Subject: Robot arm for our rental cleaning cells

Hello,

We rent out closed cells that clean optical and medical parts with CO2 snow. We need a six-axis robot arm for them, complete with snow head and deck plate, about 800 a year. The cells change hands every few weeks. New operators drive arms into the end of their travel and tug at the lines.

The arm must carry 4 kg, centred up to 80 mm ahead of the tool flange and 50 mm off its axis, with a reach of 649 mm from shoulder to wrist centre. Our programs need 420, 336, 250, 540, 623 and 720°/s from the axes, waist first, and ±0.05 mm repeatability. With the snow head connected, the waist must turn 100° each way. Some customers fit a gripper instead: then it is 200°, with two air lines near the wrist.

The jets must stand at least 200 mm ahead of the flange, clean a path 15 mm wide and stop within 1 s of the signal. The head also carries our M8 ionising nozzle and M8 jet sensor. A 30 N tug on any line there must do no damage.

The cell's rear wall supplies liquid CO2 at 60 bar (relieved at 90), air at 10 bar and dry air. The room is ISO 14644-1 class 5; suction of up to 0.08 bar is available. Our controller, with 200 V servo amplifiers and a 24 V brake supply, stands outside.

The deck plate is 300 x 350 mm, the foot takes four M8 on a 160 mm square, and the tool flange is ISO 9409-1-31.5-4-M5. Our lifting cart takes 60 kg for everything. Drives must be adjusted and re-zeroed with the arm bolted down; we can get below the deck.

We aim at 9,000 euros to make, without controller.

Regards

**Design reasoning**

**What the load asks of six joints**

I set the upper arm at 310 mm and the forearm at 335 mm, with a 50 mm offset at the elbow. The reach is then 310 + √(335² + 50²) = 649 mm. The flange sits 85 mm beyond the wrist centre, so the load can hang 165 mm from the wrist's pitch axis and 814 mm from the shoulder.

The load alone puts 4 x 9.81 x 0.814 = 32 N m on the shoulder. I estimate 58 N m more from the arm's own weight, 90 N m in all. A 500 W motor of 1.6 N m through 100:1 at 65% efficiency gives 104 N m. That margin is thin, and it rules out iron castings, which would be 2.7 times as heavy. The housings are A356 aluminium.

The other joints follow in the same way:

- **Elbow:** 20 N m from the load and about 20 from the arm, against 45 rated.
- **Roll and pitch:** 4 x 9.81 x √(0.165² + 0.05²) = 6.8 N m, about 7.2 with the wrist's own weight. Roll is rated at 13 N m. Pitch has 7.7, limited by its reducer.
- **Flange:** 4 x 9.81 x 0.05 = 2 N m against 5.
- **Waist:** it lifts nothing. With an estimated 5.8 kg m² at full stretch, its 137 N m peak gives 24 rad/s², so reaching 420°/s takes at least 0.3 s.

Repeatability decides the reducers. A planetary gearbox with 3 arcminutes of lash would move the wrist 0.57 mm at full reach. All six axes therefore get strain wave units with their own output bearings. With the belt stages, the required speeds need 5,600 to 6,650 rpm at the motors. Every motor has a spring-applied brake and an absolute encoder, and their voltages suit your 200 V amplifiers and 24 V brake supply.

**Finding room for the motors**

A motor slung under the shoulder barrel would be struck by the back of the upper arm when it folds rearward. So I put the shoulder motor in line with its reducer, inside the barrel. Its tail ends in the 92 mm bore of a hollow steel stub, which carries the far side of the joint. Shoulder, elbow and pitch are all forks of this kind, with the reducer on one side and a sealed ball bearing on the other. If the load swings 165 mm sideways, its 6.5 N m becomes only about 54 N at shoulder supports some 120 mm apart.

Waist, elbow, roll and pitch use toothed belts, which let each motor lie beside its reducer. A motor in line with the flange would cross the pitch axis, just where its leads enter the wrist. It sits 36 mm to one side instead and drives through a 36:36 gear pair. Tooth play of 0.2 mm at 18 mm radius, divided by 50, is about 0.002 mm at the jets.

The shoulder's output is held by twelve M4 screws on a 57 mm circle. At the 157 N m peak each carries 459 N, and friction at 5 kN preload and 0.15 holds 750 N. The flange's five M3 screws sit on a circle of only 13 mm, so a 3 mm dowel at 13 mm radius takes the torque: 8.3 / 0.013 = 638 N, or 90 MPa in shear.

**Lines inside, lines outside**

Motor cables and the two gripper air lines run inside, crossing the joints close to their axes so that they twist instead of dragging. In the roll joint's 14.5 mm tube, six 4 mm lines fill 46% of the area. The snow head's six lines would bring that to 112%, so they must stay outside. They come from the rear wall in a 40 mm conduit, hang in a loop between that wall and the base, and arch over the elbow to a clip on the forearm. The price is travel. With the head connected, the controller holds the waist to ±120°, the elbow to 150°, roll to ±60°, pitch above -100° and the flange to ±90°.

The CO2 valve rides on the forearm. About 2 ml lies between it and the jets, and two capillaries passing 0.07 kg a minute each should empty that in 0.7 s. A valve on the wall would add over a metre of tube, with 2 ml in each metre, and miss the 1 s limit.

The head stands on four 110 mm posts, which put the jets 222 mm from the flange. Two jets 20 mm apart are meant to cover the path, each a capillary inside a ring of air. At 90 bar the aluminium block sees about 9 x (8² + 2.5²) / (8² - 2.5²) = 11 MPa round its CO2 port, and 6061-T6 yields at about 240. Two thin pins also stand beside the nozzle.

**Hard use and clean air**

The waist turns ±240°, more than one fixed stop allows. A dog under the shoulder pushes a sliding steel ring until that meets a fixed screw. Shoulder, elbow and pitch land on polyurethane buffers just past the controller's limits.

Most covers close on gaskets or foam, and lip seals shut the turning gaps that the bearings and reducers do not. A coupler on the connector box lets the cell's suction draw on the inside of the arm, so leaks run inward.

A 5 mm pin through reamed holes zeroes shoulder and elbow; the other axes have marks. Belts are tensioned by sliding the motor plates in slots. The waist's plate is reached from below: the deck plate has a 186 mm hole, and the base's 183 mm bottom lid passes through it.

**Making 800 a year for the price**

Milling the hollow links from solid would waste most of the metal, and pressure dies are too dear for 800 sets. The links are sand cast, with cores for the cable ways, mostly 1.2° of draft and 2 mm of stock on machined faces. The upper arm and forearm have walls of about 6 mm. The shoulder, arm and forearm covers each serve both sides, so 1,600 a year of each pay for gravity dies with 3.5 mm walls. Motor plates and lids are laser cut, and the reducer pulleys are turned from toothed bar.

**Putting it together**

The waist drive is built on its steel carrier and lowered into the base, and the shoulder goes on top. The upper arm drops between the shoulder's cheeks, and its drive slides in from the side. Elbow, forearm and wrist follow outward. The harness is threaded in along with them, and its saddles close joint by joint; the covers follow. The head and its hoses go on last.

**Check against the request**

- **4 kg at 649 mm:** the reach is met, the load not yet shown. By estimate the shoulder has 14 N m to spare and pitch only about 0.5; the link weights, the tilting loads on the reducers' bearings and the heat of the shoulder motor in its closed barrel must be worked out before release.
- **Axis speeds:** the ratios allow them, with the waist and shoulder reducers right at their limit of 5,600 rpm. The motors' specification doesn't give a top speed yet; it must ask for 6,650 rpm. How much load each motor can move at top speed is to be tested.
- **±0.05 mm:** to be tested. I estimate about 1 mm of sag with 4 kg at full reach, which repeats but affects taught paths.
- **Waist travel:** ±240° bare for the 200° asked: met, though the stop must change; the life of the twisting harness is to be tested. With the head it is ±120°: the loop is 800 mm long and needs an estimated 750 at the worse end. To be tested.
- **Driven into the end of its travel:** missed. The waist's stop would shear, roll and flange have none, and the head's lines need stops of their own.
- **Gripper air:** met, with two ports on the forearm, 41 and 65 mm behind the pitch axis.
- **Jets 200 mm ahead:** met, 222 mm.
- **15 mm path and 1 s stop:** to be tested. Square across the path, each jet must clean 20 mm to leave no gap, so the flange must be turned 68°, which makes it 7.5 mm.
- **Ionising nozzle and sensor:** both carried. Square to the tool, the nozzle would blow past the cleaned spot, so its bracket is bent 45° and aims it at a point 30 mm ahead of the jets. Its effect from there, 80 mm away, is to be tested. Nozzle and bracket stay at least 209 mm from the pitch axis and the valve lies within 190, so they clear it.
- **30 N tug:** at the jets it puts 9.2 N m on pitch. With 1.5 kg of head and valve taken there too, that is 13.7 against a 16 N m peak. On the ionising nozzle's lead it bends the bracket at its screw holes with up to 30 x 69 / 15.6 = 133 MPa, and the stainless steel stands 205. The flange reducer's bearing, the hoses and the fittings are to be tested.
- **Class 5 air:** to be tested, first at the foam seals and at the shoulder's top lid, which has no gasket.
- **Deck plate, foot and flange:** met, with 300 x 350 mm, four M8 on a 160 mm square, and four M5 on a 31.5 mm circle.
- **60 kg:** met, 50.2 kg by estimate.
- **Adjusting and zeroing in place:** met, but the marks are coarser than the pin. An error of 0.1 mm at the waist's marks moves the wrist 0.7 mm at full reach, so taught paths must then be checked. Replacing the shoulder drive means slinging the arm. The brakes act through the belts, so before one is slackened the zeroing pin must lock the elbow, and a prop the wrist.
- **9,000 euros:** not costed. Sand castings, shared covers, cut plates and bought drives serve it, but all of them have to be priced at 800 a year before release.

Some weak spots remain. The stops still have to be tested at full speed, and roll and flange have none. The waist's would fail: at 26 kN, where its M8 screw shears, 0.5 x 5.8 x 7.33² = 156 J needs 6 mm of give. It must get a metal buffer that crushes and is then replaced, as too little rubber fits beside the stop ring; the 40° beyond the 200° asked leave it about 50 mm at the screw's 71 mm radius. Its crushing force has still to be worked out, together with the bending of the screws, which are struck on their heads, and tried: at 26 kN the dog's thread would press on the casting with 26,000 / (8 x 10) = 325 MPa, more than A356 stands, while 10 kN makes it 125 MPa and needs 16 mm of give. The other buffers need the same sum. Folded right up, the wrist can meet the upper arm, so the controller needs a barred zone there, which has still to be laid down. Past 150° at the elbow the hose loop can brush the shoulder, hence that limit with the head on. The head would meet the valve at -106° of pitch, 6° past its limit and well before the buffer. A struck valve or overstretched hose could burst at 60 bar, so with the head on, waist, roll, pitch and flange need hard stops that land first. Where they sit, what blow each must take and how they come off for a gripper have still to be worked out. Roll and flange then need others, just past ±200° and ±360°, to save the inner cables and the gripper's lines. The model that follows lacks these stops and the waist's buffer; it can't be released without them.

design.py (build123d, millimetres) builds the pieces and their assembly, and ends with product, the parts list, where each made piece names the folder of its shop programs. Its other words: bodies: what moves as one, the first standing still; joins: how the copies of a body hold; joints: a tree, each at 0 in the pose drawn; stops: copies that meet at the end of a range; couples: gears, screws, belts and cables; followers: pushed along until they touch; cables: drawn only; order: each copy with the way it comes from, and how far; show: about six seconds of the product at work; stands: false if it is held, hung or bolted down; mounted: what a wall, door or bench holds; pushed: stays until it is moved on; part_of: the larger machine; yearly: how many are made in a year; spec: the ratings, loads, sizes and flows of such a product; drives: what moves each axis; tools: tool points with their payload. Part 1 of 5:

FILE: design.py
"""Six-axis cleanroom arm, 4 kg, 649 mm reach, with a CO2 snow head.

Each link has its own frame: X forward, Y to the reducer side, Z up, the origin on its axis.
"""
import math
from bisect import bisect
from collections import namedtuple
from functools import cache
from itertools import accumulate

from build123d import *


# ---- Skeleton and pose
SHOULDER_Z, ARM_L, ELBOW_OFFSET, FOREARM_L, WRIST_L = 350, 310, 50, 335, 85
J1_POSE, J2_POSE, J3_POSE, J5_POSE = -17, 13.5, 111, 54.5

# ---- Castings
WALL, COVER_WALL, STOCK, DRAFT = 6, 3.5, 2, 1.2
LEAD_IN, PILOT_DEPTH = 0.5, 2
PILOT_PLAY, LARGE_PLAY, END_PLAY, GLUE_PLAY = 0.04, 0.12, 0.8, 0.08  # clearances
GASKET_T, GASKET_SEAT = 1, 0.8  # free and squeezed
FOAM_T, FOAM_SEAT = 1.5, 1  # the same for the foam under the shoulder covers
SHEET, PLATE, THICK_PLATE, HEAVY_PLATE = 1.52, 4.76, 6.35, 9.53  # stock gauges

# ---- Seals of the joints: inner and outer diameter, width. J3, J5 and the far side of J2 are shut by their reducers' and bearings' own seals
J1_SEAL, J2_SEAL, J4_SEAL, J6_SEAL = (164, 180, 7), (115, 123, 3.5), (110, 116, 3), (40, 47, 4)
LIP_GRIP, SEAL_GRIP, SEAL_LAND, GROOVE_PLAY = 0.2, 0.1, 1.8, 0.2  # press of a lip and of a rim; metal beside a groove, and play in it
J1_LIP_GRIP, J1_TRACK, TRACK_PLAY = 1.2, (164, 186, 0.76), 0.4  # how far the long lip of J1 is bent, and the hard ring that it runs on

# ---- Hard stops, a little beyond the controller's limits
J1_STOP, DOG_M, DOG_HEAD, DOG_R, STOP_SCREW_R, STOP_RING_R = 243, 8, 13, 68, 71, (64, 77)  # a ring slides between base and shoulder
Buffer = namedtuple("Buffer", "d high m stud")
J2_BUFFER, J3_BUFFER, J5_BUFFER = Buffer(20, 7, 6, 7), Buffer(12, 5, 4, 6), Buffer(12, 8, 4, 8)
J2_REAR_BUFFER = (-70, -42)  # on the saddle's slope; it meets the solid edge of the upper arm's back, beside the window
J2_FRONT_BUFFER = (62, 0)
J5_BUFFER_X, J5_BUFFER_Z = 70, 14  # on the far side of the nose
J6_START = 30  # the first screw of the J6 reducer: its ring passes between the screws of these buffers

# ---- Zeroing: a pin through two reamed holes sets J2 to -108 and J3 to 45; the other axes have pairs of marks
PIN_D, PIN_DEPTH, MARK_D = 5, 7, 3
PIN_BOSS_D, PIN_RIB = 11, 5  # the boss in the cheek, and the rib that ties it to the wall
J2_PIN_R, J2_PIN_ANGLES, J3_PIN_R, J3_PIN_ANGLES = 85, (-155, -47), 62, (-93, -48)  # from the upright, in the fork and in the link between

# ---- Base and connector box
PEDESTAL_L, PEDESTAL_W = 300, 350
PEDESTAL_T, SERVICE_HOLE = 12.7, 186  # the J1 motor and belt are reached through the hole
FOOT, FOOT_H, FOOT_R, FOOT_BOLTS = 200, 18, 12, 160
TIE_ROD_HEAD = (14, 6)  # room under the foot for the rods that hold the casting while it is faced
DATUM_L, RELIEF_L, RELIEF_H = 96, 124, 5
COLUMN_R, COLUMN_H, FLARE_H, ZERO_MARK = 96, 196, 36, 6
BLOCK_W, BLOCK_H, SCALLOP_H, SCALLOP_Y, SCALLOP_L = 136, 188, 90, 66, 27
LEDGE_R, LEDGE_Z, BOTTOM_R, BOTTOM_D, BOTTOM_Z = 77, 164, 80, 184, 5
BOX_L, BOX_W, BOX_Z0, BOX_Z1, BOX_KNEE, BOX_FLANGE = 81, 136, 14, 186, 130, 8
BOX_SCREW_Y, BOX_SCREW_Z, BOX_TOP_L = 60, (25, 95, 176), 10
LID_L, LID_W, SOCKET_Z, COUPLER_X, COUPLER_Z = 80, 104, 88, -48, (57, 41)
LID_BOSS_D, LID_BOSS_H = 8, 9  # under the lid's screws
HOOD, HOOD_H, HOOD_HOLES, GLAND_OFFSET, SUPPLY_CONDUIT_D = (113, 43), 19, (98, 28), -15, 54
HOOD_ROOM, HOOD_ROOF, HOOD_SUNK, GLAND_M, GLAND_PITCH = (84, 33), 5, 4.8, 32, 1.5
SOCKET_BODY, SOCKET_HOLES, SOCKET_PLAY = (52, 27), 68, 2  # rack and panel connector, 56 ways, sunk in the box under the hood
SOCKET_SEAT, SOCKET_FLANGE, SOCKET_BACK, PLUG_BODY_H = 64, 5, 51, 18
MOTOR_WAY, ENCODER_WAY = (86, 34, 26), 63  # cored room for the J1 motor to slide: reach, half width, floor; diameter
HARNESS_Z, HARNESS_SCREWS, GROMMET_D = 50, ((53, 50), (-53, 50)), 32  # where the harness leaves the box
BOARD_L, BOARD_W, BOARD_T, BOARD_Z, BOARD_GAP, BOARD_HOLES = 90, 72, 1.6, 124, 6, (81, 63)
ENCODER_PLUGS, ENCODER_ROW, TRUNK_PLUG = [13.5 * (k - 2.5) for k in range(6)], -22, (-20, -9)  # on the board
CELL_ROWS, CELL_X, HOLDER_PEGS = (25.5, 7), -26, ((2.75, 6), (49.23, -6))  # AA cell holders

# ---- Shoulder
SHOULDER_Z0, FLOOR_Z, SADDLE_HOLE = 197, 209, 70
SADDLE_PEAK, SADDLE_BACK, SADDLE_FRONT = (20, 266), 28.5, 13  # crest, and the slopes that clear the upper arm
CHEEK_R, CHEEK_TIP_R, CHEEK_L, CHEEK_IN, CHEEK_RIM, CHEEK_TAPS = 80, 52, 85, 66, 97, (170, 190)
CHEEK_WALL, SIDE_PAD = 8, (-44, 88, 218)  # round the J2 seal; the tapped pad beside the near cheek
CHEEK_BORE, HUB_D, HUB_PCD, HUB_T = 117, 136, 127, 8
CAP_H, CAP_EDGE, CAP_BOSS, CAP_BOSS_H, CAP_EYE = 25, 8, 70, 7, 20
CAP_SCREWS, CAP_PADS, CAP_LAND = ((-72, 16), (-72, -12), (122, 16), (122, -12)), (-70, 120), 4

# ---- Upper arm
BARREL_R, ARM_HALF, ARM_SEAT, ARM_EDGE, ARM_LEAN = 75, 62, 64, 9, 2.3
ARM_FRONT = ((44, 61), (24, 166), (-2, 225))
PRONG_R, PRONG_TIP_R, PRONG_L, PRONG_ANGLE, PRONG_IN, PRONG_RIM = 58, 43, 110, 15, 51, 77
CROTCH_R, BACK_W, BACK_Z, BACK_SCREW_Y, BACK_SCREW_Z = 90, 98, (42, 212), 45, (49, 127, 205)
ARM_COVER_H, ARM_COVER_CROWN, ARM_COVER_EDGE = 34, 115, 6
ARM_COVER_SCREWS = ((-52.5, 0), (48, 46), (48, -46), (124, 33), (124, -33))
ARM_BOSS_D = 9  # in the prongs, for those screws
ARM_COVER_PADS = (((-30, -15), (-30, 15)), ((77, 33), (105, 30)), ((77, -33), (105, -30)))

# ---- Elbow
ELBOW_HALF, ELBOW_FACE, ELBOW_R, ELBOW_HUB_R, ELBOW_EDGE = 48, 77, 61, 50, 8
ELBOW_BACK = ((-8, 110, 60), (-68, 50, 70), (-66, -30, 14))
ELBOW_SEAM, SEAM_GAP = ((38, 120), (10, 68), (-8, 63), (-48, 53), (-57, 25), (-57, -22), (-50, -60)), 2.2
SEAL_H = 3  # the foam tape in that seam, free
STOP_BOSS = ((29, 67), (29, 54), (62, 54), (62, 62))  # on the near side of the neck; it lands on the buffer of the upper arm's lug
J4_PILOT, J4_FLANGE, J4_PCD = 92, 110, 101
ELBOW_SPOT = 80  # both sides are faced so wide, where the J3 reducer and the stub pass

# ---- Forearm: rows of x, half width, bottom, top, fullness
FOREARM_ROOT = ((78, 61, -61, 61, 2), (105, 61, -60, 60, 2.15), (135, 63, -57, 57, 2.9), (160.2, 64, -54, 54, 3.6))
NOSE_R, FORK_IN, FORK_RIM, FORK_X = 44, 33, 48, 243
FORE_COVER_X, FORE_COVER_H, FORE_COVER_CROWN, FORE_COVER_EDGE = 160, 17, 260, 7
FORE_COVER_SCREWS = ((39.5, 0), (-53, 36), (-53, -36), (-168, 36), (-168, -36))
FORE_COVER_TAPS = ((-93, 32), (-93, -32))
RIDGE_Z, RIDGE_W, BELLY_Z, BELLY_X, BELLY_W, BELLY_SLOPE = 62, 44, -57, 190, 64, 11

# ---- Wrist
WRIST_HALF, WRIST_R, WRIST_TAIL, WRIST_LOW, WRIST_EDGE = 31, 36, -57, -62, 9
WRIST_FACE, GEAR_BOX, NOSE_END = 36, 56, 79
J6_MOTOR_PLAY, NOSE_BOSS_L = 1, 14  # milled room round the J6 motor, between the bosses of the nose's screws
GEAR_MODULE, GEAR_TEETH, GEAR_W, GEAR_HUB, GEAR_X = 1, 36, 6, 18, 41.3
GEAR_C = GEAR_MODULE * GEAR_TEETH
FLANGE_D, FLANGE_PCD, FLANGE_RECESS, FLANGE_DEPTH, FLANGE_PIN = 40, 31.5, 20, 6, 5  # ISO 9409-1-31.5-4-M5

# ---- Snow head, along the tool from the flange face
DISC_D, DISC_T, POST_L, COLLAR_D, COLLAR_T = 44, 6, 110, 52, 14
HEAD_T, HEAD_ARM, HEAD_LUG, HEAD_ARM_W, LUG_ANGLE = 16, 66, 36, 20, 145
BODY_D, BODY_L, TIP_D, TIP_L, JET_L, JET_PITCH, AIR_Z = 38, 52, 30, 14, 10, 20, 168

# ---- Bought drives: catalogue hollow units 25, 20 and 17, flat units of the usual sizes, motors in the 40 and 60 frames
Reducer = namedtuple("Reducer", "od ft pcd n m body depth outz bore shaft outd opcd on om ind ipcd stub")
UNIT_25 = Reducer(115, 9, 102, 12, 4, 90, 27.5, 21, 29, 35, 76, 57, 12, 4, 42, 35.5, 6)
UNIT_20 = Reducer(95, 8, 84, 12, 3, 74, 25.5, 19, 21, 26, 62, 46, 8, 4, 34, 27.5, 6)
UNIT_17 = Reducer(84, 7, 74, 12, 3, 64, 28.5, 20, 19, 24, 54, 40, 12, 3, 32, 25.5, 6)
UNIT_14 = Reducer(70, 5, 62, 8, 3, 52, 6, 14, 14, 18, 45, 34, 8, 3, 27, 20.5, 4)
UNIT_11 = Reducer(54, 5, 47, 6, 3, 40, 8, 14, 0, 8, 32, 13, 5, 3, 8, 0, 12)
Key = namedtuple("Key", "w out length")  # DIN 6885
Motor = namedtuple("Motor", "w length brake encoder flange pcd m spigot shaft reach key")
MOTOR_400 = Motor(60, 110, 30, 26, 7, 70, 5, 50, 14, 30, Key(5, 2, 20))
MOTOR_500 = MOTOR_400._replace(length=119)
MOTOR_100 = Motor(40, 102, 30, 22, 5, 46, 4, 30, 8, 25, Key(3, 1.2, 14))
MOTOR_150 = MOTOR_100._replace(length=115)
MOTOR_J5 = MOTOR_100._replace(reach=16, key=Key(3, 1.2, 8))
MOTOR_J6 = Motor(40, 86, 28, 20, 5, 46, 4, 30, 8, 16, None)
Belt = namedtuple("Belt", "pitch width teeth driven driver hub")  # teeth of belt, reducer's pulley and motor's pulley; length of the latter's hub
J1_BELT, J3_BELT = Belt(5, 15, 52, 32, 30, 7.5), Belt(3, 9, 117, 45, 30, 7.5)
J4_BELT, J5_BELT = Belt(3, 9, 59, 40, 30, 7.5), Belt(3, 6, 123, 36, 45, 0)
Tooth = namedtuple("Tooth", "land back depth root tip flank")  # of a pulley's groove: depth, radii at its root and tips, lean of its flanks
TOOTH = {3: Tooth(0.38, 0.8, 1.28, 0.91, 0.3, 7), 5: Tooth(0.57, 1.1, 2.16, 1.56, 0.45, 7)}  # HTD 3M and 5M
J2_BEARING, J3_BEARING, J5_BEARING = (100, 125, 13), (50, 65, 7), (35, 47, 7)  # 6820, 6810, 6807
SHAFT_FLAT = 0.5  # on the two shafts of the J6 gears

# ---- Where the drives sit
J1_SEAT, J3_SEAT, J4_SEAT, J5_SEAT, J6_SEAT = 178, 65, 106, 43, 62
J1_CARRIER_D, J1_CARRIER_PCD, J1_SPACER, J4_SPACER, J4_CARRIER_X = 176, 165, 40, 25, 74.5
J2_RING_D, J2_RING_L, J2_RING_PCD, J5_MOTOR_Y = 88, 17, 77, 42.5
PULLEY_RIM, PULLEY_PLAY, PULLEY_LIP, PULLEY_LAND = 1.2, 1.3, 1.5, 1.7

# ---- Threads: pitch, clearance hole, counterbore
THREAD = {3: (0.5, 3.4, 6.5), 4: (0.7, 4.5, 8), 5: (0.8, 5.5, 10), 6: (1, 6.6, 11), 8: (1.25, 9, 15), 10: (1.5, 11, 18)}
UP, DOWN, NEAR, FAR, FRONT, BACK = (0, 0, 1), (0, 0, -1), (0, 1, 0), (0, -1, 0), (1, 0, 0), (-1, 0, 0)


# ================================================================ Places
def sin(degrees):
    return math.sin(math.radians(degrees))


def cos(degrees):
    return math.cos(math.radians(degrees))


def tan(degrees):
    return math.tan(math.radians(degrees))


def at(origin, way, x=None):
    """A place whose Z points along way."""
    return Location(Plane(origin, x_dir=x or (NEAR if abs(way[0]) > 0.7 else FRONT), z_dir=way))


def ring(place, pcd, count, start=0):
    return [place * Rot(0, 0, start + 360 * k / count) * Pos(pcd / 2, 0, 0) for k in range(count)]


def spots(place, points):
    return [place * Pos(x, y, 0) for x, y in points]


def corners(x, y):
    return [(x, y), (-x, y), (-x, -y), (x, -y)]


def leaning(radius, angle):
    """The (x, z) that lies at an angle from the upright, forward if it is positive."""
    return radius * sin(angle), radius * cos(angle)


def raised(places, height):
    return [place * Pos(0, 0, height) for place in places]


def flipped(place, height=0):
    return place * Pos(0, 0, height) * Rot(180, 0, 0)


def pitch_r(belt, teeth):
    return belt.pitch * teeth / (2 * math.pi)


def centres(belt):
    """The distance of a belt's two pulleys."""
    r1, r2, c = pitch_r(belt, belt.driven), pitch_r(belt, belt.driver), belt.pitch * belt.teeth / 3
    for _ in range(9):
        lean = math.asin((r1 - r2) / c)
        c = (belt.pitch * belt.teeth - r1 * (math.pi + 2 * lean) - r2 * (math.pi - 2 * lean)) / (2 * math.cos(lean))
    return c


BASE = Pos(0, 0, PEDESTAL_T) * Rot(0, 0, 180)
SHOULDER = BASE * Rot(0, 0, J1_POSE)
ARM = SHOULDER * Pos(0, 0, SHOULDER_Z) * Rot(0, J2_POSE, 0)
ELBOW = ARM * Pos(0, 0, ARM_L) * Rot(0, J3_POSE - 90, 0)
FOREARM = ELBOW * Pos(0, 0, ELBOW_OFFSET)
WRIST = FOREARM * Pos(FOREARM_L, 0, 0) * Rot(0, J5_POSE, 0)
TOOL = WRIST * at((WRIST_L, 0, 0), FRONT, UP)

# Rims of the forks, near side first: Z points outward, X along the cover
PRONG_WAY = (-sin(PRONG_ANGLE), 0, -cos(PRONG_ANGLE))
CHEEKS = [at((0, s * CHEEK_RIM, SHOULDER_Z), (0, s, 0), DOWN) for s in (1, -1)]
PRONGS = [at((0, s * PRONG_RIM, ARM_L), (0, s, 0), PRONG_WAY) for s in (1, -1)]
FORKS = [at((FOREARM_L, s * FORK_RIM, 0), (0, s, 0)) for s in (1, -1)]

# Reducers, each in the link that holds its housing: Z points to the output, X to the motor
J1_UNIT = at((0, 0, J1_SEAT), UP)
J2_UNIT = at((0, ARM_SEAT, 0), NEAR)
J3_UNIT = at((0, J3_SEAT, ARM_L), FAR, PRONG_WAY)
J4_UNIT = at((J4_SEAT, 0, ELBOW_OFFSET), FRONT, DOWN)
J5_UNIT = at((FOREARM_L, J5_SEAT, 0), FAR, BACK)
J6_UNIT = at((J6_SEAT, 0, 0), FRONT, DOWN)
# Their output faces, each in the link that is driven: Z points to the reducer
J1_OUT = at((0, 0, J1_SEAT + UNIT_25.outz), DOWN)
J3_OUT = at((0, J3_SEAT - UNIT_20.outz, 0), NEAR)
J4_OUT = at((J4_SEAT + UNIT_17.outz, 0, 0), BACK)
J5_OUT = at((0, J5_SEAT - UNIT_14.outz, 0), NEAR)
J1_WEB, J3_WEB, J4_WEB, J5_WEB, J5_START = FLOOR_Z - J1_SEAT - UNIT_25.outz, 7, 8, 6, 22.5  # metal under the output screws
# Motor faces: Z along the shaft, X toward the plugs
J1_MOTOR = at((centres(J1_BELT), 0, LEDGE_Z - J1_SPACER - THICK_PLATE), UP, BACK)
J2_MOTOR = J2_UNIT * Pos(0, 0, -UNIT_25.depth - J2_RING_L)
J3_MOTOR = PRONGS[0] * Pos(centres(J3_BELT), 0, 0)
J4_MOTOR = at((J4_CARRIER_X - J4_SPACER - PLATE, 0, ELBOW_OFFSET - centres(J4_BELT)), FRONT, FAR)
J5_MOTOR = at((FOREARM_L - centres(J5_BELT), J5_MOTOR_Y, 0), NEAR, BACK)
J6_MOTOR = at((WRIST_FACE, 0, -GEAR_C), FRONT, UP)
# Screws of the motor plates, about the motor's axis
J1_PLATE_SCREWS = ((26, 52), (26, -52), (2, 40), (2, -40))
J3_PLATE_SCREWS = ((-32, 16), (-32, -16))
J4_PLATE_SCREWS = ((36, -32), (-36, -32), (32, -12), (-32, -12))
J5_PLATE_SCREWS = ((-6, 27), (-6, -27))


# ================================================================ Outlines and plain solids
def rounded_path(points, closed):
    """Lines and arcs through (point, radius) corners, as (start, middle or None, end)."""
    count, turns = len(points), []
    for k, (p, r) in enumerate(points):
        a, b = (points[k - 1][0] - p).normalized(), (points[(k + 1) % count][0] - p).normalized()
        if not r or not closed and k in (0, count - 1):
            turns.append((p, None, p))
            continue
        half = a.get_angle(b) / 2
        turns.append((p + a * (r / tan(half)), p + (a + b).normalized() * (r / sin(half) - r), p + b * (r / tan(half))))
    path = []
    for k, turn in enumerate(turns):
        if turn[1] is not None:
            path.append(turn)
        if (closed or k < count - 1) and (turns[(k + 1) % count][0] - turn[2]).length > 1e-4:
            path.append((turn[2], None, turns[(k + 1) % count][0]))
    return path


def outline(*points):
    """A flat face through corners (x, y) or (x, y, radius)."""
    path = rounded_path([(Vector(p[0], p[1]), p[2] if len(p) > 2 else 0) for p in points], True)
    face = Face(Wire([Edge.make_line(a, b) if m is None else Edge.make_three_point_arc(a, m, b) for a, m, b in path]))
    return face if face.normal_at().Z > 0 else -face


def rectangle(x0, x1, y0, y1, r=0):
    return outline((x0, y0, r), (x1, y0, r), (x1, y1, r), (x0, y1, r))


def mirrored(*half):
    """An outline that is the same on both sides of X."""
    return outline(*half, *((x, -y, *r) for x, y, *r in half[::-1]))


def centred(length, width, r):
    return rectangle(-length / 2, length / 2, -width / 2, width / 2, r)


def slot_view(length, width):
    return centred(length, width, width / 2)


def teardrop(r0, r1, length):
    """Two circles, at the origin and at x = length, and their tangents."""
    s = (r0 - r1) / length
    c = math.sqrt(1 - s * s)
    a, b, d, e = (r0 * s, r0 * c), (r0 * s, -r0 * c), (length + r1 * s, -r1 * c), (length + r1 * s, r1 * c)
    return Face(Wire([Edge.make_three_point_arc(a, (-r0, 0), b), Edge.make_line(b, d), Edge.make_three_point_arc(d, (length + r1, 0), e),
                      Edge.make_line(e, a)]))


def drafted(face, z0, z1, edge=0, draft=DRAFT):
    """The face drawn from z0 to z1, narrowing by the draft, with its last edge rounded."""
    height = abs(z1 - z0)
    solid = Solid.extrude_taper(face, (0, 0, height), draft) if draft else Solid.extrude(face, (0, 0, height))
    if edge:
        solid = solid.fillet(edge, solid.faces().sort_by(Axis.Z)[-1].edges())
    return (solid if z1 > z0 else solid.mirror(Plane.XY)).translate((0, 0, z0))


def sideways(face, y0, y1, edge=0, draft=DRAFT):
    """A side view (x, z) drawn from y0 to y1."""
    return drafted(face, -y0, -y1, edge, draft).rotate(Axis.X, 90)


def both_sides(face, y0, y1, edge=0, draft=DRAFT):
    return sideways(face, y0, y1, edge, draft) + sideways(face, -y0, -y1, edge, draft)


def block(x0, x1, y0, y1, z0, z1):
    return Solid.make_box(x1 - x0, y1 - y0, z1 - z0, Plane((x0, y0, z0)))


def spun(*profile):
    """A solid about Z through (diameter, z) corners."""
    return Solid.revolve(outline(*((d / 2, *rest) for d, *rest in profile)).rotate(Axis.X, 90), 360, Axis.Z)


def post(d0, d1, z0, z1):
    return spun((0, z0), (d0, z0), (d1, z1), (0, z1))


def round_section(x, half, z0, z1, n):
    """A section across X: n = 2 is an ellipse, more is fuller. Top and bottom lean away from the parting at y = 0."""
    mid, high, edges = (z0 + z1) / 2, (z1 - z0) / 2, []
    for side in (1, -1):
        lean, turns = 1.5 * tan(DRAFT) * half, [k * 180 / 400 for k in range(401)]
        out = [abs(sin(t)) ** (2 / n) if 0 < t < 180 else 0 for t in turns]
        fine = [Vector(x, side * half * r, mid + (high - lean * r) * math.copysign(abs(cos(t)) ** (2 / n), cos(t))) for t, r in zip(turns, out)]
        run = [0, *accumulate((b - a).length for a, b in zip(fine, fine[1:]))]
        found = [(bisect(run, s := run[-1] * k / 12) - 1, s) for k in range(1, 12)]
        points = [fine[0], *(fine[i] + (fine[i + 1] - fine[i]) * ((s - run[i]) / (run[i + 1] - run[i])) for i, s in found), fine[-1]]
        ways = [Vector(0, way * side * half, -lean).normalized() * (run[-1] / 12) for way in (1, -1)]
        edges.append(Edge.make_spline(points, ways, parameters=list(range(13)), scale=False))
    return Wire(edges)


# ================================================================ Machined features
# Each is cut from the part that is being built, at places whose Z points out of the metal,
# and is listed in FEATURES with its sizes.
FEATURES = []


def feature(kind, places, cutter, **sizes):
    places = places if isinstance(places, list) else [places]
    FEATURES.append(dict(kind=kind, places=places, cutter=cutter, **sizes))
    add([cutter.moved(place) for place in places], mode=Mode.SUBTRACT)


def skim(place, face, stock=STOCK + 1):
    """An open, flat face: all that stands over it within the outline."""
    feature("face", place, drafted(face, 0, stock, draft=0), outline=face)


def pocket(places, face, depth, above=0):
    feature("pocket", places, drafted(face, -depth, above, draft=0), outline=face, depth=depth, above=above)


def bore(places, d, depth, cored=0, fit=False, above=0):
    """A round seat with a flat floor; one that fits has a lead-in."""
    mouth = [(d, -LEAD_IN), (d + 2 * LEAD_IN, 0)] if fit else [(d, above)]
    feature("bore", places, spun((0, -depth), (d, -depth), *mouth, (0, above)), d=d, depth=depth, cored=cored, fit=fit, above=above)


def ring_seat(place, inner, d, depth):
    """A shallow, flat groove for a ring."""
    feature("ring seat", place, spun((inner, -depth), (d, -depth), (d, 0), (inner, 0)), inner=inner, d=d, depth=depth)


def back_face(place, d, hole, height=STOCK + 2):
    """The hidden face under a ring of screw heads, reached through the hole in its middle."""
    feature("back face", place, post(d, d, -height, 0), d=d, hole=hole, height=height)


def seal_groove(mouth, seal, hole):
    """The groove for a lip seal, just inside the mouth of a bore."""
    _, d, width = seal
    back_face(mouth * Pos(0, 0, -SEAL_LAND), d, hole, width + GROOVE_PLAY)


def drill(places, d, depth, above=0, ream=False, angle=140):
    pilot = d - 0.2  # a reamed hole is drilled so large, and 1 deeper
    floor = [(0, -depth - 1 - pilot / 2 / tan(70)), (pilot, -depth - 1), (pilot, -depth)] if ream else [(0, -depth - d / 2 / tan(angle / 2))]
    feature("ream" if ream else "drill", places, spun(*floor, (d, -depth), (d, above), (0, above)), d=d, depth=depth, above=above, angle=angle)


def clear(places, m, depth, sunk=0):
    """Holes for screws of size m to pass, their heads sunk by so much."""
    drill(places, THREAD[m][1], depth + 0.5)
    if sunk:
        feature("counterbore", places, post(THREAD[m][2], THREAD[m][2], -sunk, 0), d=THREAD[m][2], depth=sunk, above=0)


def countersink(places, m, depth):
    """Holes for ISO 10642 screws of size m, their heads flush."""
    d, head = THREAD[m][1], 2.24 * m
    clear(places, m, depth)
    feature("countersink", places, post(d, head, (d - head) / 2, 0), d=head)


def mark(places, depth=0.5):
    drill(places, MARK_D, depth, angle=118)


def tap(places, m, depth, through=False, fine=0):
    pitch = fine or THREAD[m][0]
    core, deep = m - pitch, depth + (2.6 if through else 2) * pitch
    cutter = spun((0, -deep - core / 2 / tan(70)), (core, -deep), (core, -depth), (m, -depth), (m, 0), (0, 0))
    feature("tap", places, cutter, d=m, pitch=pitch, depth=depth, deep=deep, through=through, above=0)


def turned(*profile):
    """A turned body about Z through (diameter, z) corners; a third number chamfers the corner."""
    points = []
    for k, (d, z, *size) in enumerate(profile):
        here = Vector(d / 2, z)
        others = [Vector(p[0] / 2, p[1]) for p in (profile[k - 1], profile[(k + 1) % len(profile)])]
        points += [here + (other - here).normalized() * size[0] for other in others] if size else [here]
    FEATURES.append(dict(kind="turn", profile=[(p.X, p.Y) for p in points]))
    with BuildPart() as body:
        with BuildSketch(Plane.XZ):
            Polygon(*[(p.X, p.Y) for p in points], align=None)
        revolve(axis=Axis.Z)
    add(body.part)


def boss_views(view, points, half):
    """Screw bosses inside a cover, each run into the nearest wall."""
    walls = [view.outer_wire().closest_points(Vertex(x, y, 0))[0] for x, y in points]
    return [pad_view(point, (wall.X, wall.Y), half) for point, wall in zip(points, walls)]


def screw_bosses(view, points, height):
    return [drafted(boss, height, -STOCK - 1, draft=1) for boss in boss_views(view, points, 4.6)]


def pad_view(a, b, half):
    length, angle = math.dist(a, b), math.degrees(math.atan2(b[1] - a[1], b[0] - a[0]))
    return rectangle(-half - 1, length + half + 1, -half, half, half - 0.1).rotate(Axis.Z, angle).translate((*a, 0))


def level(z, way=UP):
    return at((0, 0, z), way)


# ================================================================ Base
BASE_BACK = at((-FOOT / 2, 0, 0), BACK, FAR)
BOX_SCREWS = [(s * BOX_SCREW_Y, z) for z in BOX_SCREW_Z for s in (1, -1)]
BOARD = BASE_BACK * Pos(0, BOARD_Z, BOARD_GAP)
BOARD_SCREWS = corners(BOARD_HOLES[0] / 2, BOARD_HOLES[1] / 2)
J1_CARRIER_SCREWS = [(J1_CARRIER_PCD / 2 * cos(a), s * J1_CARRIER_PCD / 2 * sin(a)) for a in (30, 70, 110, 150) for s in (1, -1)]
BOTTOM_SCREWS = ring(level(BOTTOM_Z, DOWN), BOTTOM_D - 12, 6, 30)
FOOT_HOLES = corners(FOOT_BOLTS / 2, FOOT_BOLTS / 2)
EARTH_STUD = at((-58, 91, FOOT_H), UP)


@cache
def base_skin():
    lean, half = tan(1.05), FOOT / 2 + 1
    flare_r = COLUMN_R + (COLUMN_H - FLARE_H) * lean
    with BuildPart() as skin:
        add(drafted(rectangle(-half, half, -half, half, FOOT_R), -STOCK, FOOT_H, edge=2))
        add(spun((0, 1), (FOOT + 0.6, 1), (FOOT + 0.2, FOOT_H + 3), (2 * flare_r, FLARE_H), (2 * COLUMN_R, COLUMN_H + STOCK), (0, COLUMN_H + STOCK)))
        add(drafted(rectangle(-FOOT / 2 - 5, -20, -BLOCK_W / 2 - 3.5, BLOCK_W / 2 + 3.5, 4), -STOCK, BLOCK_H, edge=2, draft=1.05))
    return skin.part


@cache
def base_core():
    top_r, under, (reach, half, floor) = J1_CARRIER_D / 2 - STOCK, LEDGE_Z - 14, MOTOR_WAY
    with BuildPart() as core:
        add(spun((0, -25), (2 * BOTTOM_R - 2, -25), (2 * BOTTOM_R, -STOCK), (2 * BOTTOM_R, FOOT_H, 2), (178, FOOT_H + 10, 6), (175, under - 8, 6),
                 (2 * LEDGE_R, under, 2), (2 * LEDGE_R, LEDGE_Z + STOCK), (2 * top_r, LEDGE_Z + STOCK), (2 * top_r, COLUMN_H + STOCK),
                 (2 * top_r - 2, COLUMN_H + 20), (0, COLUMN_H + 20)))
        add(drafted(rectangle(40, reach, -half, half, 8), floor, LEDGE_Z + STOCK + 1, draft=0))
        add(post(ENCODER_WAY, ENCODER_WAY, BOTTOM_Z - STOCK, floor + 1).translate((centres(J1_BELT), 0, 0)))
        add(drafted(rectangle(-93, -40, -53, 53, 6), FOOT_H + 8, 86, edge=4, draft=0))
        add(drafted(rectangle(-88, -40, -53, 53, 6), 80, under - 4, edge=4, draft=0))
        add(drafted(rectangle(-46, 46, 30, 82, 8), 80, FOOT / 2 + 8, draft=0).moved(at((0, 0, 0), BACK, FAR)))  # cable window
    return core.part


def make_base():
    with BuildPart() as base:
        add(base_skin())
        add(base_core(), mode=Mode.SUBTRACT)
        bottom = level(0, DOWN)
        skim(bottom, rectangle(-110, 110, -110, 110))
        bore(bottom, BOTTOM_D, BOTTOM_Z, cored=2 * BOTTOM_R - 4)
        pocket([bottom, bottom * Rot(0, 0, 180)], rectangle(-RELIEF_L / 2, RELIEF_L / 2, 94, 112, 8), RELIEF_H)
        tap(BOTTOM_SCREWS, 4, 8)
        clear(spots(bottom, FOOT_HOLES), 8, FOOT_H)
        drill(spots(bottom, FOOT_HOLES), *TIE_ROD_HEAD, angle=118)
        tap(flipped(EARTH_STUD, -FOOT_H), 4, FOOT_H, through=True)
        skim(level(COLUMN_H), rectangle(-110, 110, -110, 110))
        bore(level(COLUMN_H), J1_SEAL[1], J1_SEAL[2], cored=J1_CARRIER_D - 2 * STOCK, fit=True)
        bore(level(COLUMN_H - J1_SEAL[2]), J1_CARRIER_D, COLUMN_H - J1_SEAL[2] - LEDGE_Z, cored=2 * LEDGE_R - 2)
        tap(spots(level(LEDGE_Z), J1_CARRIER_SCREWS), 5, 11)
        mark(at((0, COLUMN_R + 0.2, COLUMN_H - ZERO_MARK), NEAR), 1)
        skim(BASE_BACK, rectangle(-110, 110, -5, 200), stock=6)
        tap(spots(BASE_BACK, BOX_SCREWS), 4, 9)
        tap(spots(BASE_BACK, HARNESS_SCREWS), 3, 6)
        tap(raised(spots(BOARD, BOARD_SCREWS), -BOARD_GAP), 3, 7)
        pocket([bottom, bottom * Rot(0, 0, 180)], rectangle(-DATUM_L / 2 - 4, DATUM_L / 2 + 4, FOOT / 2, FOOT / 2 + 18, 8), FLARE_H - 8)  # datum edges
        for side in (1, -1):  # room for the key at the rear bolts
            pocket(BASE_BACK, rectangle(*sorted((side * SCALLOP_Y, side * (SCALLOP_Y + 18))), FOOT_H + 3, SCALLOP_H, 8), SCALLOP_L)
    return base.part


# The connector box is drawn on the base's rear face: X across, Y up, Z to the rear
BOX_SLOPE = math.degrees(math.atan2(BOX_Z1 - BOX_KNEE, BOX_L - BOX_TOP_L))
BOX_LID = at((0, (BOX_Z1 + BOX_KNEE) / 2, (BOX_L + BOX_TOP_L) / 2), (0, cos(BOX_SLOPE), sin(BOX_SLOPE)))
LID_SCREWS = corners(LID_W / 2 - 5, LID_L / 2 - 5)
SOCKET = at((0, SOCKET_Z, BOX_L), UP)
HOOD_SCREWS, SOCKET_SCREWS = corners(HOOD_HOLES[0] / 2, HOOD_HOLES[1] / 2), ((SOCKET_HOLES / 2, 0), (-SOCKET_HOLES / 2, 0))
SOCKET_BOSSES = spots(at((0, SOCKET_Z, SOCKET_SEAT), DOWN), SOCKET_SCREWS)
COUPLERS = [at((COUPLER_X, z, BOX_L), UP) for z in COUPLER_Z]
SUCTION_PORT = at((-COUPLER_X, COUPLER_Z[1], BOX_L), UP)  # the cleanroom's suction draws on the whole inside of the arm here


def box_body(inset, stock, z0):
    body = drafted(rectangle(-BOX_W / 2 + inset, BOX_W / 2 - inset, BOX_Z0 + inset, BOX_Z1 + 2 - inset, 6), z0, BOX_L + stock - inset, edge=4)
    return body - block(-100, 100, -100, 100, stock - inset, 100).moved(BOX_LID)


def box_groove(x, y, wall, z0):
    """The groove down to a screw's head, or the wall round it."""
    half = 6.5 + wall
    up, down = (half, half) if y == BOX_SCREW_Z[1] else (30, half) if y > BOX_SCREW_Z[1] else (half, 30)
    return drafted(rectangle(*sorted((x - math.copysign(half, x), x + math.copysign(30, x))), y - down, y + up, half - 0.5), BOX_L + 3, z0)


@cache
def connector_box_skin():
    with BuildPart() as skin:
        add(box_body(0, STOCK, -STOCK))
        add([box_groove(x, y, 0, BOX_FLANGE) for x, y in BOX_SCREWS], mode=Mode.SUBTRACT)
    return skin.part


@cache
def connector_box_core():
    with BuildPart() as core:
        add(box_body(5, 0, -STOCK))
        add([box_groove(x, y, 4.5, -STOCK - 1) for x, y in BOX_SCREWS], mode=Mode.SUBTRACT)
        add([post(LID_BOSS_D, LID_BOSS_D + 1, -LID_BOSS_H, 0).moved(p) for p in spots(BOX_LID, LID_SCREWS)], mode=Mode.SUBTRACT)
        add([post(11, 10, SOCKET_SEAT - BOX_L, STOCK).moved(p) for p in SOCKET_BOSSES], mode=Mode.SUBTRACT)
        add(drafted(rectangle(13 - LID_W / 2, LID_W / 2 - 13, 10 - LID_L / 2, LID_L / 2 - 10, 5), -8, STOCK + 1, draft=0).moved(BOX_LID))
    return core.part


def make_connector_box():
    with BuildPart() as box:
        add(connector_box_skin())
        add(connector_box_core(), mode=Mode.SUBTRACT)
        skim(level(GASKET_SEAT, DOWN), rectangle(-80, 80, -200, 0))
        clear([flipped(p) for p in spots(level(GASKET_SEAT), BOX_SCREWS)], 4, BOX_FLANGE - GASKET_SEAT)
        bore(SOCKET_BOSSES, 19, 0, above=STOCK + 0.5)
        skim(level(BOX_L), rectangle(-80, 80, 0, 140))
        pocket(SOCKET, centred(*(size + 2 * SOCKET_PLAY for size in SOCKET_BODY), 5), 6)
        clear(spots(SOCKET, SOCKET_SCREWS), 3, BOX_L - SOCKET_SEAT)
        tap(spots(SOCKET, HOOD_SCREWS), 4, 7, through=True)
        tap([*COUPLERS, SUCTION_PORT], 10, 6.5, through=True)
        skim(BOX_LID, rectangle(-80, 80, -60, 60))
        pocket(BOX_LID, rectangle(-LID_W / 2 + 11, LID_W / 2 - 11, -LID_L / 2 + 8, LID_L / 2 - 8, 7), 6)
        tap(spots(BOX_LID, LID_SCREWS), 3, 6)
    return box.part


def hood_view(inset=0):
    return centred(HOOD[0] - 2 * inset, HOOD[1] - 2 * inset, 4)


def make_cable_hood():
    """It covers the machine cable's plug and carries the gland. Its outer face lies on z = 0, its rim is up."""
    outside = level(0, DOWN)
    with BuildPart() as hood:
        extrude(hood_view(), HOOD_H, dir=UP)
        pocket(level(HOOD_H), centred(*HOOD_ROOM, 6), HOOD_H - HOOD_ROOF)
        clear(spots(outside, HOOD_SCREWS), 4, HOOD_H, sunk=HOOD_SUNK)
        tap(outside * Pos(GLAND_OFFSET, 0, 0), GLAND_M, HOOD_ROOF, through=True, fine=GLAND_PITCH)
    return hood.part


# ================================================================ Shoulder
SADDLE_REAR = at((SADDLE_PEAK[0], 0, SADDLE_PEAK[1]), (-sin(SADDLE_BACK), 0, cos(SADDLE_BACK)), (cos(SADDLE_BACK), 0, sin(SADDLE_BACK)))
SADDLE_FORE = at((SADDLE_PEAK[0], 0, SADDLE_PEAK[1]), (sin(SADDLE_FRONT), 0, cos(SADDLE_FRONT)), (cos(SADDLE_FRONT), 0, -sin(SADDLE_FRONT)))
SADDLE_W, SADDLE_REAR_L, SADDLE_FORE_L, SADDLE_R, SADDLE_CORNER = 92, 70, 30, 8, 21  # the saddle cover
SADDLE_HOLES = ((-46, 38), (-46, -38), (22, 38), (22, -38))
SADDLE_SCREWS = spots(SADDLE_REAR, SADDLE_HOLES[:2]) + spots(SADDLE_FORE, SADDLE_HOLES[2:])
J2_BUFFERS = [SADDLE_REAR * Pos(*J2_REAR_BUFFER, 0), SADDLE_FORE * Pos(*J2_FRONT_BUFFER, 0)]
J1_DOG = at((DOG_R, 0, SHOULDER_Z0), DOWN)
J2_MOUTH = CHEEKS[0] * Pos(0, 0, CHEEK_IN + CHEEK_WALL - CHEEK_RIM - 1)
CAP_PIN = leaning(-J2_PIN_R, J2_PIN_ANGLES[0])[::-1]
J1_TUBE_HEAD = 44


def saddle_view(inset):
    x, z = SADDLE_PEAK
    z -= inset / cos(20)
    return outline((-125, 150), (125, 150), (125, z - (125 - x) * tan(SADDLE_FRONT)), (x, z, SADDLE_R + 2), (-125, z - (125 + x) * tan(SADDLE_BACK)))


def cheek_view(inset):
    return teardrop(CHEEK_R - inset, CHEEK_TIP_R - inset, CHEEK_L)


@cache
def shoulder_skin():
    with BuildPart() as skin:
        add(both_sides(saddle_view(0), 0, CHEEK_IN, draft=0))
        add(both_sides(saddle_view(0), CHEEK_IN, COLUMN_R + 4, draft=3))
        add(post(2 * COLUMN_R, 2 * COLUMN_R, SHOULDER_Z0 - STOCK, 300), mode=Mode.INTERSECT)
        add([drafted(cheek_view(-0.6), CHEEK_IN - CHEEK_RIM, STOCK).moved(rim) for rim in CHEEKS])
        add(post(18, 16, -12, 0).moved(at(SIDE_PAD, NEAR)))
    return skin.part


@cache
def shoulder_core():
    with BuildPart() as core:
        add(both_sides(saddle_view(WALL + 1), 0, COLUMN_R, draft=0))
        add(spun((0, FLOOR_Z + STOCK), (76, FLOOR_Z + STOCK), (96, FLOOR_Z - 2), (2 * COLUMN_R - 16, FLOOR_Z - 2, 3), (2 * COLUMN_R - 16, 300), (0, 300)),
            mode=Mode.INTERSECT)
        add(post(SADDLE_HOLE, SADDLE_HOLE, 225, 275))
        add(post(J1_TUBE_HEAD - 2 * STOCK, J1_TUBE_HEAD - 2 * STOCK, SHOULDER_Z0 - STOCK - 1, 220))
        for rim in CHEEKS:
            tray = drafted(cheek_view(7), CHEEK_IN + 6 - CHEEK_RIM, STOCK + 1, draft=0) - post(HUB_D + 5, HUB_D + 5, -40, 10) - block(-90, 40, -90, 90, -40, 10)
            tray -= [drafted(boss, -14, 10, draft=0) for boss in boss_views(cheek_view(0), CAP_SCREWS[2:], 5.5)]
            tray -= post(PIN_BOSS_D, PIN_BOSS_D, -40, 10).translate((*CAP_PIN, 0))
            tray -= [drafted(rib, -40, 10, draft=0) for rib in boss_views(cheek_view(1), [CAP_PIN], PIN_RIB / 2)]
            add(tray.moved(rim))
            add(post(CHEEK_BORE - 2 * STOCK, CHEEK_BORE - 2 * STOCK, CHEEK_IN - CHEEK_RIM - 1, STOCK + 1).moved(rim))
            wall = CHEEK_IN + CHEEK_WALL - CHEEK_RIM
            add(spun((0, wall), (2 * CHEEK_R - 15, wall, 4), (2 * CHEEK_R - 15, -14, 4), (0, -14)).moved(rim))  # hollow behind the flange
    return core.part


def make_shoulder():
    with BuildPart() as shoulder:
        add(shoulder_skin())
        add(shoulder_core(), mode=Mode.SUBTRACT)
        bottom = level(SHOULDER_Z0, DOWN)
        skim(bottom, rectangle(-100, 100, -100, 100))
        bore(bottom, UNIT_25.outd + PILOT_PLAY, PILOT_DEPTH, cored=J1_TUBE_HEAD - 2 * STOCK, fit=True)
        bore(J1_OUT, J1_TUBE_HEAD, J1_WEB + STOCK + 0.5, cored=J1_TUBE_HEAD - 2 * STOCK, fit=True)
        back_face(J1_OUT * Pos(0, 0, -J1_WEB), 68, J1_TUBE_HEAD)
        clear(ring(J1_OUT, UNIT_25.opcd, UNIT_25.on), UNIT_25.om, J1_WEB)
        ring_seat(bottom, J1_TRACK[0] - TRACK_PLAY, J1_TRACK[1] + TRACK_PLAY, J1_TRACK[2])
        tap(J1_DOG, DOG_M, 10, through=True)
        for rim in CHEEKS:
            skim(rim, rectangle(-90, 145, -90, 90))
            bore(rim, CHEEK_BORE, CHEEK_RIM - CHEEK_IN + 1, cored=CHEEK_BORE - 2 * STOCK, fit=True)
            tap(ring(rim, HUB_PCD, 8, 22.5), 4, 10)
            tap(spots(rim, CAP_SCREWS), 3, 9)
        seal_groove(J2_MOUTH, J2_SEAL, CHEEK_BORE)
        drill(spots(CHEEKS[0], [CAP_PIN]), PIN_D, CHEEK_RIM - CHEEK_IN + 1, ream=True)
        tap(at(SIDE_PAD, NEAR), 5, 5)
        mark(at((0, COLUMN_R, SHOULDER_Z0 + ZERO_MARK), NEAR), 1)
        tap([CHEEKS[0] * Rot(0, 0, a) * at((CHEEK_R + 0.4, 0, (CHEEK_IN - CHEEK_RIM) / 2), FRONT) for a in CHEEK_TAPS], 4, 4.5)  # for a cable bracket
        tap(SADDLE_SCREWS, 3, WALL + 1.1, through=True)
        tap(J2_BUFFERS, J2_BUFFER.m, WALL + 1.5, through=True)
    return shoulder.part


CAP_PAD_Z, CAP_SEAT = CAP_H - 2, 17  # milled pads, and the level of the screw heads


@cache
def shoulder_cover_skin():
    with BuildPart() as skin:
        add(drafted(cheek_view(0), -STOCK, CAP_H, edge=CAP_EDGE, draft=2))
        add(spun((0, CAP_H - 1), (CAP_BOSS + 3, CAP_H - 1), (CAP_BOSS - 18, CAP_H + CAP_BOSS_H, 4), (0, CAP_H + CAP_BOSS_H)))
    return skin.part


@cache
def shoulder_cover_core():
    with BuildPart() as core:
        add(drafted(cheek_view(COVER_WALL + 0.3), -STOCK, CAP_H - COVER_WALL, edge=CAP_EDGE - 3, draft=2))
        add(post(CAP_BOSS - 6, CAP_BOSS - 22, CAP_H - COVER_WALL - 0.5, CAP_H + CAP_BOSS_H - COVER_WALL))
        add(screw_bosses(cheek_view(0), (*CAP_SCREWS, CAP_PIN), CAP_H), mode=Mode.SUBTRACT)
        add([drafted(rectangle(x - 7, x + 7, -20, 24, 5), CAP_H, CAP_H - 7, draft=3) for x in CAP_PADS], mode=Mode.SUBTRACT)
    return core.part


def make_shoulder_cover():
    with BuildPart() as cover:
        add(shoulder_cover_skin())
        add(shoulder_cover_core(), mode=Mode.SUBTRACT)
        skim(level(0, DOWN), rectangle(-90, 145, -90, 90))
        # The bosses seat on the cheek, metal to metal; the rim stands back for the foam
        extrude((rectangle(-90, 145, -90, 90) - cheek_view(CAP_LAND)).face(), FOAM_SEAT, dir=UP, mode=Mode.SUBTRACT)
        bore(level(0, DOWN), HUB_D + 2, HUB_T + 5, cored=HUB_D - 6)
        pocket(spots(level(CAP_H), [(x, 4) for x in CAP_PADS]), rectangle(-5, 5, -22, 22, 4.9), CAP_H - CAP_PAD_Z)
        bore(level(CAP_H + CAP_BOSS_H), CAP_EYE, COVER_WALL + 1)
        bore(spots(level(CAP_H), CAP_SCREWS), THREAD[3][2], CAP_H - CAP_SEAT)
        clear(spots(level(CAP_SEAT), CAP_SCREWS), 3, CAP_SEAT)
        drill(spots(level(CAP_H), [CAP_PIN]), PIN_D + 1, CAP_H + 1)
    return cover.part


# ================================================================ Upper arm
ARM_BACK = at((-BARREL_R * cos(ARM_LEAN), 0, BARREL_R * sin(ARM_LEAN)), (-cos(ARM_LEAN), 0, sin(ARM_LEAN)), FAR) * Pos(0, -BARREL_R * sin(ARM_LEAN), 0)
BACK_SCREWS = [(s * BACK_SCREW_Y, z) for z in BACK_SCREW_Z for s in (1, -1)]
PRONG_FLOOR = J3_SEAT - UNIT_20.ft
J3_STUB_PILOT, J3_STUB_FIRST = 68, 30
LUG_TOP, LUG_Y, LUG_TAP = 332, 74, (-60, 324)  # behind the near prong

LUG = ((-40, LUG_TOP), (-68, LUG_TOP, 2), (-68, 300, 30), (-58, 268), (-40, 268))
ARM_PIN, LUG_PIN = leaning(J2_PIN_R, J2_PIN_ANGLES[1]), leaning(J3_PIN_R, J3_PIN_ANGLES[0])
ARM_TOP = ARM_FRONT[-1][1] + 25  # the side view runs out into the crotch
CHEST_LEAN = math.degrees(math.atan2(ARM_FRONT[1][0] - ARM_FRONT[2][0], ARM_TOP - ARM_FRONT[1][1]))  # of the face that the folded forearm comes to
CHEST = at((ARM_FRONT[1][0] + 1, 0, ARM_FRONT[1][1]), (cos(CHEST_LEAN), 0, sin(CHEST_LEAN)))
J3_BUFFERS = [at((-60.5, PRONG_IN + J3_BUFFER.d / 2, LUG_TOP), UP), CHEST * Pos(0, 46, 0)]


def arm_view(inset):
    """Barrel, straight back and hollow front."""
    r, top = BARREL_R - inset, ARM_TOP
    start, back = (-r * cos(ARM_LEAN), r * sin(ARM_LEAN)), (-r / cos(ARM_LEAN) + top * tan(ARM_LEAN), top)
    x, z = ARM_FRONT[0]
    chest = (r * cos(35), r * sin(35))
    front = rounded_path([(Vector(*chest), 0), (Vector(chest[0] - 26 * sin(35), chest[1] + 26 * cos(35)), 45 + inset),
                          (Vector(ARM_FRONT[1][0] - inset, ARM_FRONT[1][1]), 200), (Vector(ARM_FRONT[2][0] - inset, top), 0)], False)
    edges = [Edge.make_line(a, b) if m is None else Edge.make_three_point_arc(a, m, b) for a, m, b in front]
    return Face(Wire([Edge.make_three_point_arc(start, (0, -r), chest), *edges, Edge.make_line(front[-1][2], back), Edge.make_line(back, start)]))


def prong_view(inset):
    return teardrop(PRONG_R - inset, PRONG_TIP_R - inset, PRONG_L)


def crotch(radius, half):
    return sideways(Face(Wire.make_circle(radius)).translate((0, ARM_L, 0)), -half, half, draft=0)


@cache
def upper_arm_skin():
    with BuildPart() as skin:
        add(both_sides(arm_view(-1), 0, ARM_HALF, edge=ARM_EDGE))
        add([post(134, 130, ARM_HALF - 4, ARM_SEAT + 1.5).moved(at((0, 0, 0), way)) for way in (NEAR, FAR)])
        add([drafted(prong_view(-0.6), PRONG_IN - PRONG_RIM, STOCK).moved(rim) for rim in PRONGS])
        add(sideways(outline(*LUG), PRONG_IN, LUG_Y))
        add(crotch(CROTCH_R, PRONG_IN), mode=Mode.SUBTRACT)
    return skin.part


@cache
def upper_arm_core():
    half = ARM_HALF - WALL
    with BuildPart() as core:
        add(both_sides(arm_view(WALL + 0.5), 0, half, edge=4, draft=0))
        add(crotch(CROTCH_R + WALL, ARM_HALF), mode=Mode.SUBTRACT)
        add(post(114, 120, ARM_SEAT - 14, ARM_SEAT).moved(at((0, 0, 0), NEAR)), mode=Mode.SUBTRACT)
        add(post(150, 150, ARM_SEAT - J2_BEARING[2] - 4, ARM_SEAT).moved(at((0, 0, 0), FAR)), mode=Mode.SUBTRACT)
        add([block(s * BACK_SCREW_Y - 6, s * BACK_SCREW_Y + 6, BACK_Z[0], BACK_Z[1], -11, 0).moved(ARM_BACK) for s in (1, -1)], mode=Mode.SUBTRACT)
        add(drafted(rectangle(-36, 36, BACK_Z[0] + 16, BACK_Z[1] - 16, 10), -12, 3, draft=0).moved(ARM_BACK))
        add(post(12, 14, -12, 0).moved(at((ARM_PIN[0], ARM_HALF, ARM_PIN[1]), NEAR)), mode=Mode.SUBTRACT)
        add(post(UNIT_25.body - 2 * STOCK, UNIT_25.body - 2 * STOCK, 0, ARM_SEAT + 3).moved(at((0, 0, 0), NEAR)))
        add(post(J2_BEARING[1] - 9, J2_BEARING[1] - 9, 0, ARM_SEAT + 3).moved(at((0, 0, 0), FAR)))
        for rim, hole in zip(PRONGS, (UNIT_20.body, J3_STUB_PILOT)):
            tray = drafted(prong_view(6.5), PRONG_FLOOR + STOCK - PRONG_RIM, STOCK + 1, draft=0) - block(-70, 20, -70, 70, -40, 10)
            tray += post(UNIT_20.od - 2, UNIT_20.od - 2, PRONG_FLOOR + STOCK - PRONG_RIM, STOCK + 1)
            tray += drafted(mirrored((CROTCH_R + WALL - 0.5, 23, 3), (PRONG_L + 36, 23, 12)), -36, -10, draft=0)
            tray -= [post(ARM_BOSS_D, ARM_BOSS_D, -40, 10).translate((x, y, 0)) for x, y in ARM_COVER_SCREWS[1:]]
            if hole == UNIT_20.body:
                tray -= [post(12, 12, -40, 10).translate((centres(J3_BELT) + x, y, 0)) for x, y in J3_PLATE_SCREWS]
            add(tray.moved(rim))
            add(post(hole - 2 * STOCK, hole - 2 * STOCK, PRONG_IN - PRONG_RIM - 1, 0).moved(rim))
    return core.part


def make_upper_arm():
    with BuildPart() as arm:
        add(upper_arm_skin())
        add(upper_arm_core(), mode=Mode.SUBTRACT)
        far_seat = at((0, -ARM_SEAT, 0), FAR)
        for seat in (J2_UNIT, far_seat):
            skim(seat, rectangle(-72, 72, -72, 72))
        bore(J2_UNIT, UNIT_25.body + PILOT_PLAY, 15, cored=UNIT_25.body - 2 * STOCK, fit=True)
        tap(ring(J2_UNIT, UNIT_25.pcd, UNIT_25.n), UNIT_25.m, 9)
        bore(far_seat, J2_BEARING[1] + PILOT_PLAY, J2_BEARING[2], cored=J2_BEARING[1] - 9, fit=True)
        for rim, hole, screws_ in zip(PRONGS, (UNIT_20.body + PILOT_PLAY, J3_STUB_PILOT), ((UNIT_20.n, 0), (6, J3_STUB_FIRST))):
            floor, thick = rim * Pos(0, 0, PRONG_FLOOR - PRONG_RIM), PRONG_FLOOR - PRONG_IN
            skim(rim, rectangle(-65, 160, -65, 65))
            bore(rim, UNIT_20.od + 1.5, PRONG_RIM - PRONG_FLOOR, cored=J3_STUB_PILOT - 2 * STOCK)
            bore(floor, hole, thick + 1, cored=hole - 2 * STOCK - PILOT_PLAY, fit=True)
            tap(ring(floor, UNIT_20.pcd, *screws_), UNIT_20.m, thick, through=True)
            tap(spots(rim, ARM_COVER_SCREWS), 3, 8)
        tap(spots(J3_MOTOR, J3_PLATE_SCREWS), 4, 9)
        tap(at((LUG_TAP[0], LUG_Y, LUG_TAP[1]), NEAR), 4, 8)
        drill(at((LUG_PIN[0], LUG_Y, ARM_L + LUG_PIN[1]), NEAR), PIN_D, LUG_Y - PRONG_IN + 1, ream=True)
        drill(at((ARM_PIN[0], ARM_HALF, ARM_PIN[1]), NEAR), PIN_D, PIN_DEPTH, ream=True)
        tap(J3_BUFFERS[0], J3_BUFFER.m, J3_BUFFER.stud + 1.5)
        tap(J3_BUFFERS[1], J3_BUFFER.m, WALL + 1.5, through=True)
        pocket(ARM_BACK, rectangle(0.5 - PRONG_IN, PRONG_IN - 0.5, -30, BACK_Z[1] + 10, 8), 0, above=STOCK)
        tap(spots(ARM_BACK, BACK_SCREWS), 3, 7)
    return arm.part


ARM_COVER_SEAT, ARM_PAD_Z = 13, (30, 27.5, 27.5)  # level of the screw heads, and of the milled pads


def crowned(face, height, crown, edge):
    """A cover's body: the face drawn up, domed across, its edge rounded."""
    dome = Solid.make_cylinder(crown, 600, Plane((-300, 0, height - crown), x_dir=DOWN, z_dir=FRONT))
    body = (drafted(face, -STOCK, height + 1, draft=2) & dome).solid()
    return body.fillet(edge, body.faces().sort_by(Axis.Z)[-1].edges())


@cache
def arm_cover_skin():
    return crowned(prong_view(0), ARM_COVER_H, ARM_COVER_CROWN, ARM_COVER_EDGE)


@cache
def arm_cover_core():
    with BuildPart() as core:
        add(crowned(prong_view(COVER_WALL + 0.2), ARM_COVER_H - COVER_WALL, ARM_COVER_CROWN - COVER_WALL, 3))
        add(screw_bosses(prong_view(0), ARM_COVER_SCREWS, ARM_COVER_H), mode=Mode.SUBTRACT)
        for (a, b), z in zip(ARM_COVER_PADS, ARM_PAD_Z):
            add(drafted(pad_view(a, b, 7), ARM_COVER_H, z - 6.5, draft=3), mode=Mode.SUBTRACT)
    return core.part


def make_arm_cover():
    with BuildPart() as cover:
        add(arm_cover_skin())
        add(arm_cover_core(), mode=Mode.SUBTRACT)
        skim(level(GASKET_SEAT, DOWN), rectangle(-65, 160, -65, 65))
        for (a, b), z in zip(ARM_COVER_PADS, ARM_PAD_Z):
            pocket(level(ARM_COVER_H), pad_view(a, b, 5), ARM_COVER_H - z)
            tap(spots(level(z), (a, b)), 3, 3.5)
        bore(spots(level(ARM_COVER_H), ARM_COVER_SCREWS), THREAD[3][2], ARM_COVER_H - ARM_COVER_SEAT)
        clear(spots(level(ARM_COVER_SEAT), ARM_COVER_SCREWS), 3, ARM_COVER_SEAT)
    return cover.part


# ================================================================ Elbow
ELBOW_FRONT = at((ELBOW_FACE, 0, ELBOW_OFFSET), FRONT, NEAR)
ELBOW_SIDES = [at((0, s * ELBOW_HALF, 0), (0, s, 0)) for s in (1, -1)]
ELBOW_TOP_SCREWS = [at((-22, s * 37, 59), UP) for s in (1, -1)]
ELBOW_REAR_SCREWS = [at((-56.5, s * 33, -10), BACK) for s in (1, -1)]
ELBOW_TOP_SEAT, ELBOW_REAR_SEAT = 24, 4  # length of cover under the screw heads
ELBOW_PIN = at((0, ELBOW_HALF + 0.5, 0), NEAR, UP) * Rot(0, 0, J3_PIN_ANGLES[1]) * Pos(J3_PIN_R, 0, 0)


def elbow_view(inset):
    (x0, z0, r0), (x1, z1, r1), (x2, z2, r2) = ELBOW_BACK
    hub, front = ELBOW_HUB_R - inset, ELBOW_FACE + 10
    return outline((front, z0 - inset), (x0 + inset * 0.4, z0 - inset, r0 - inset), (x1 + inset, z1 - inset * 0.4, r1 - inset),
                   (x2 + inset, z2 + inset * 0.6, r2 - inset + 4), (-26, -hub - 2, hub - 12), (26, -hub - 2, hub - 12), (front, -8 + inset))


@cache
def elbow_whole():
    """Elbow and cover as one body: flat-sided behind, round where the forearm begins."""
    axis, end = at((0, 0, ELBOW_OFFSET), FRONT), ELBOW_FACE + STOCK
    sweep = outline((-70, -70), (110, -70), (110, -4.5), (0, 76.5, PRONG_R + 3), (-70, 25))  # where the prongs pass
    neck = spun((0, 10), (2 * ELBOW_HALF - 6, 10), (2 * ELBOW_R, ELBOW_FACE - 16, 30), (2 * ELBOW_R, end), (0, end)).moved(axis)
    neck -= [sideways(sweep, s * (ELBOW_HALF + 20), s * ELBOW_HALF, draft=3) for s in (1, -1)]
    with BuildPart() as whole:
        add(both_sides(elbow_view(0), 0, ELBOW_HALF + 0.5, edge=ELBOW_EDGE))
        add(spun((0, -90), (260, -90), (260, 5), (2 * ELBOW_R - 3, ELBOW_FACE - 7), (0, ELBOW_FACE - 7)).moved(axis), mode=Mode.INTERSECT)
        add(neck)
    return whole.part
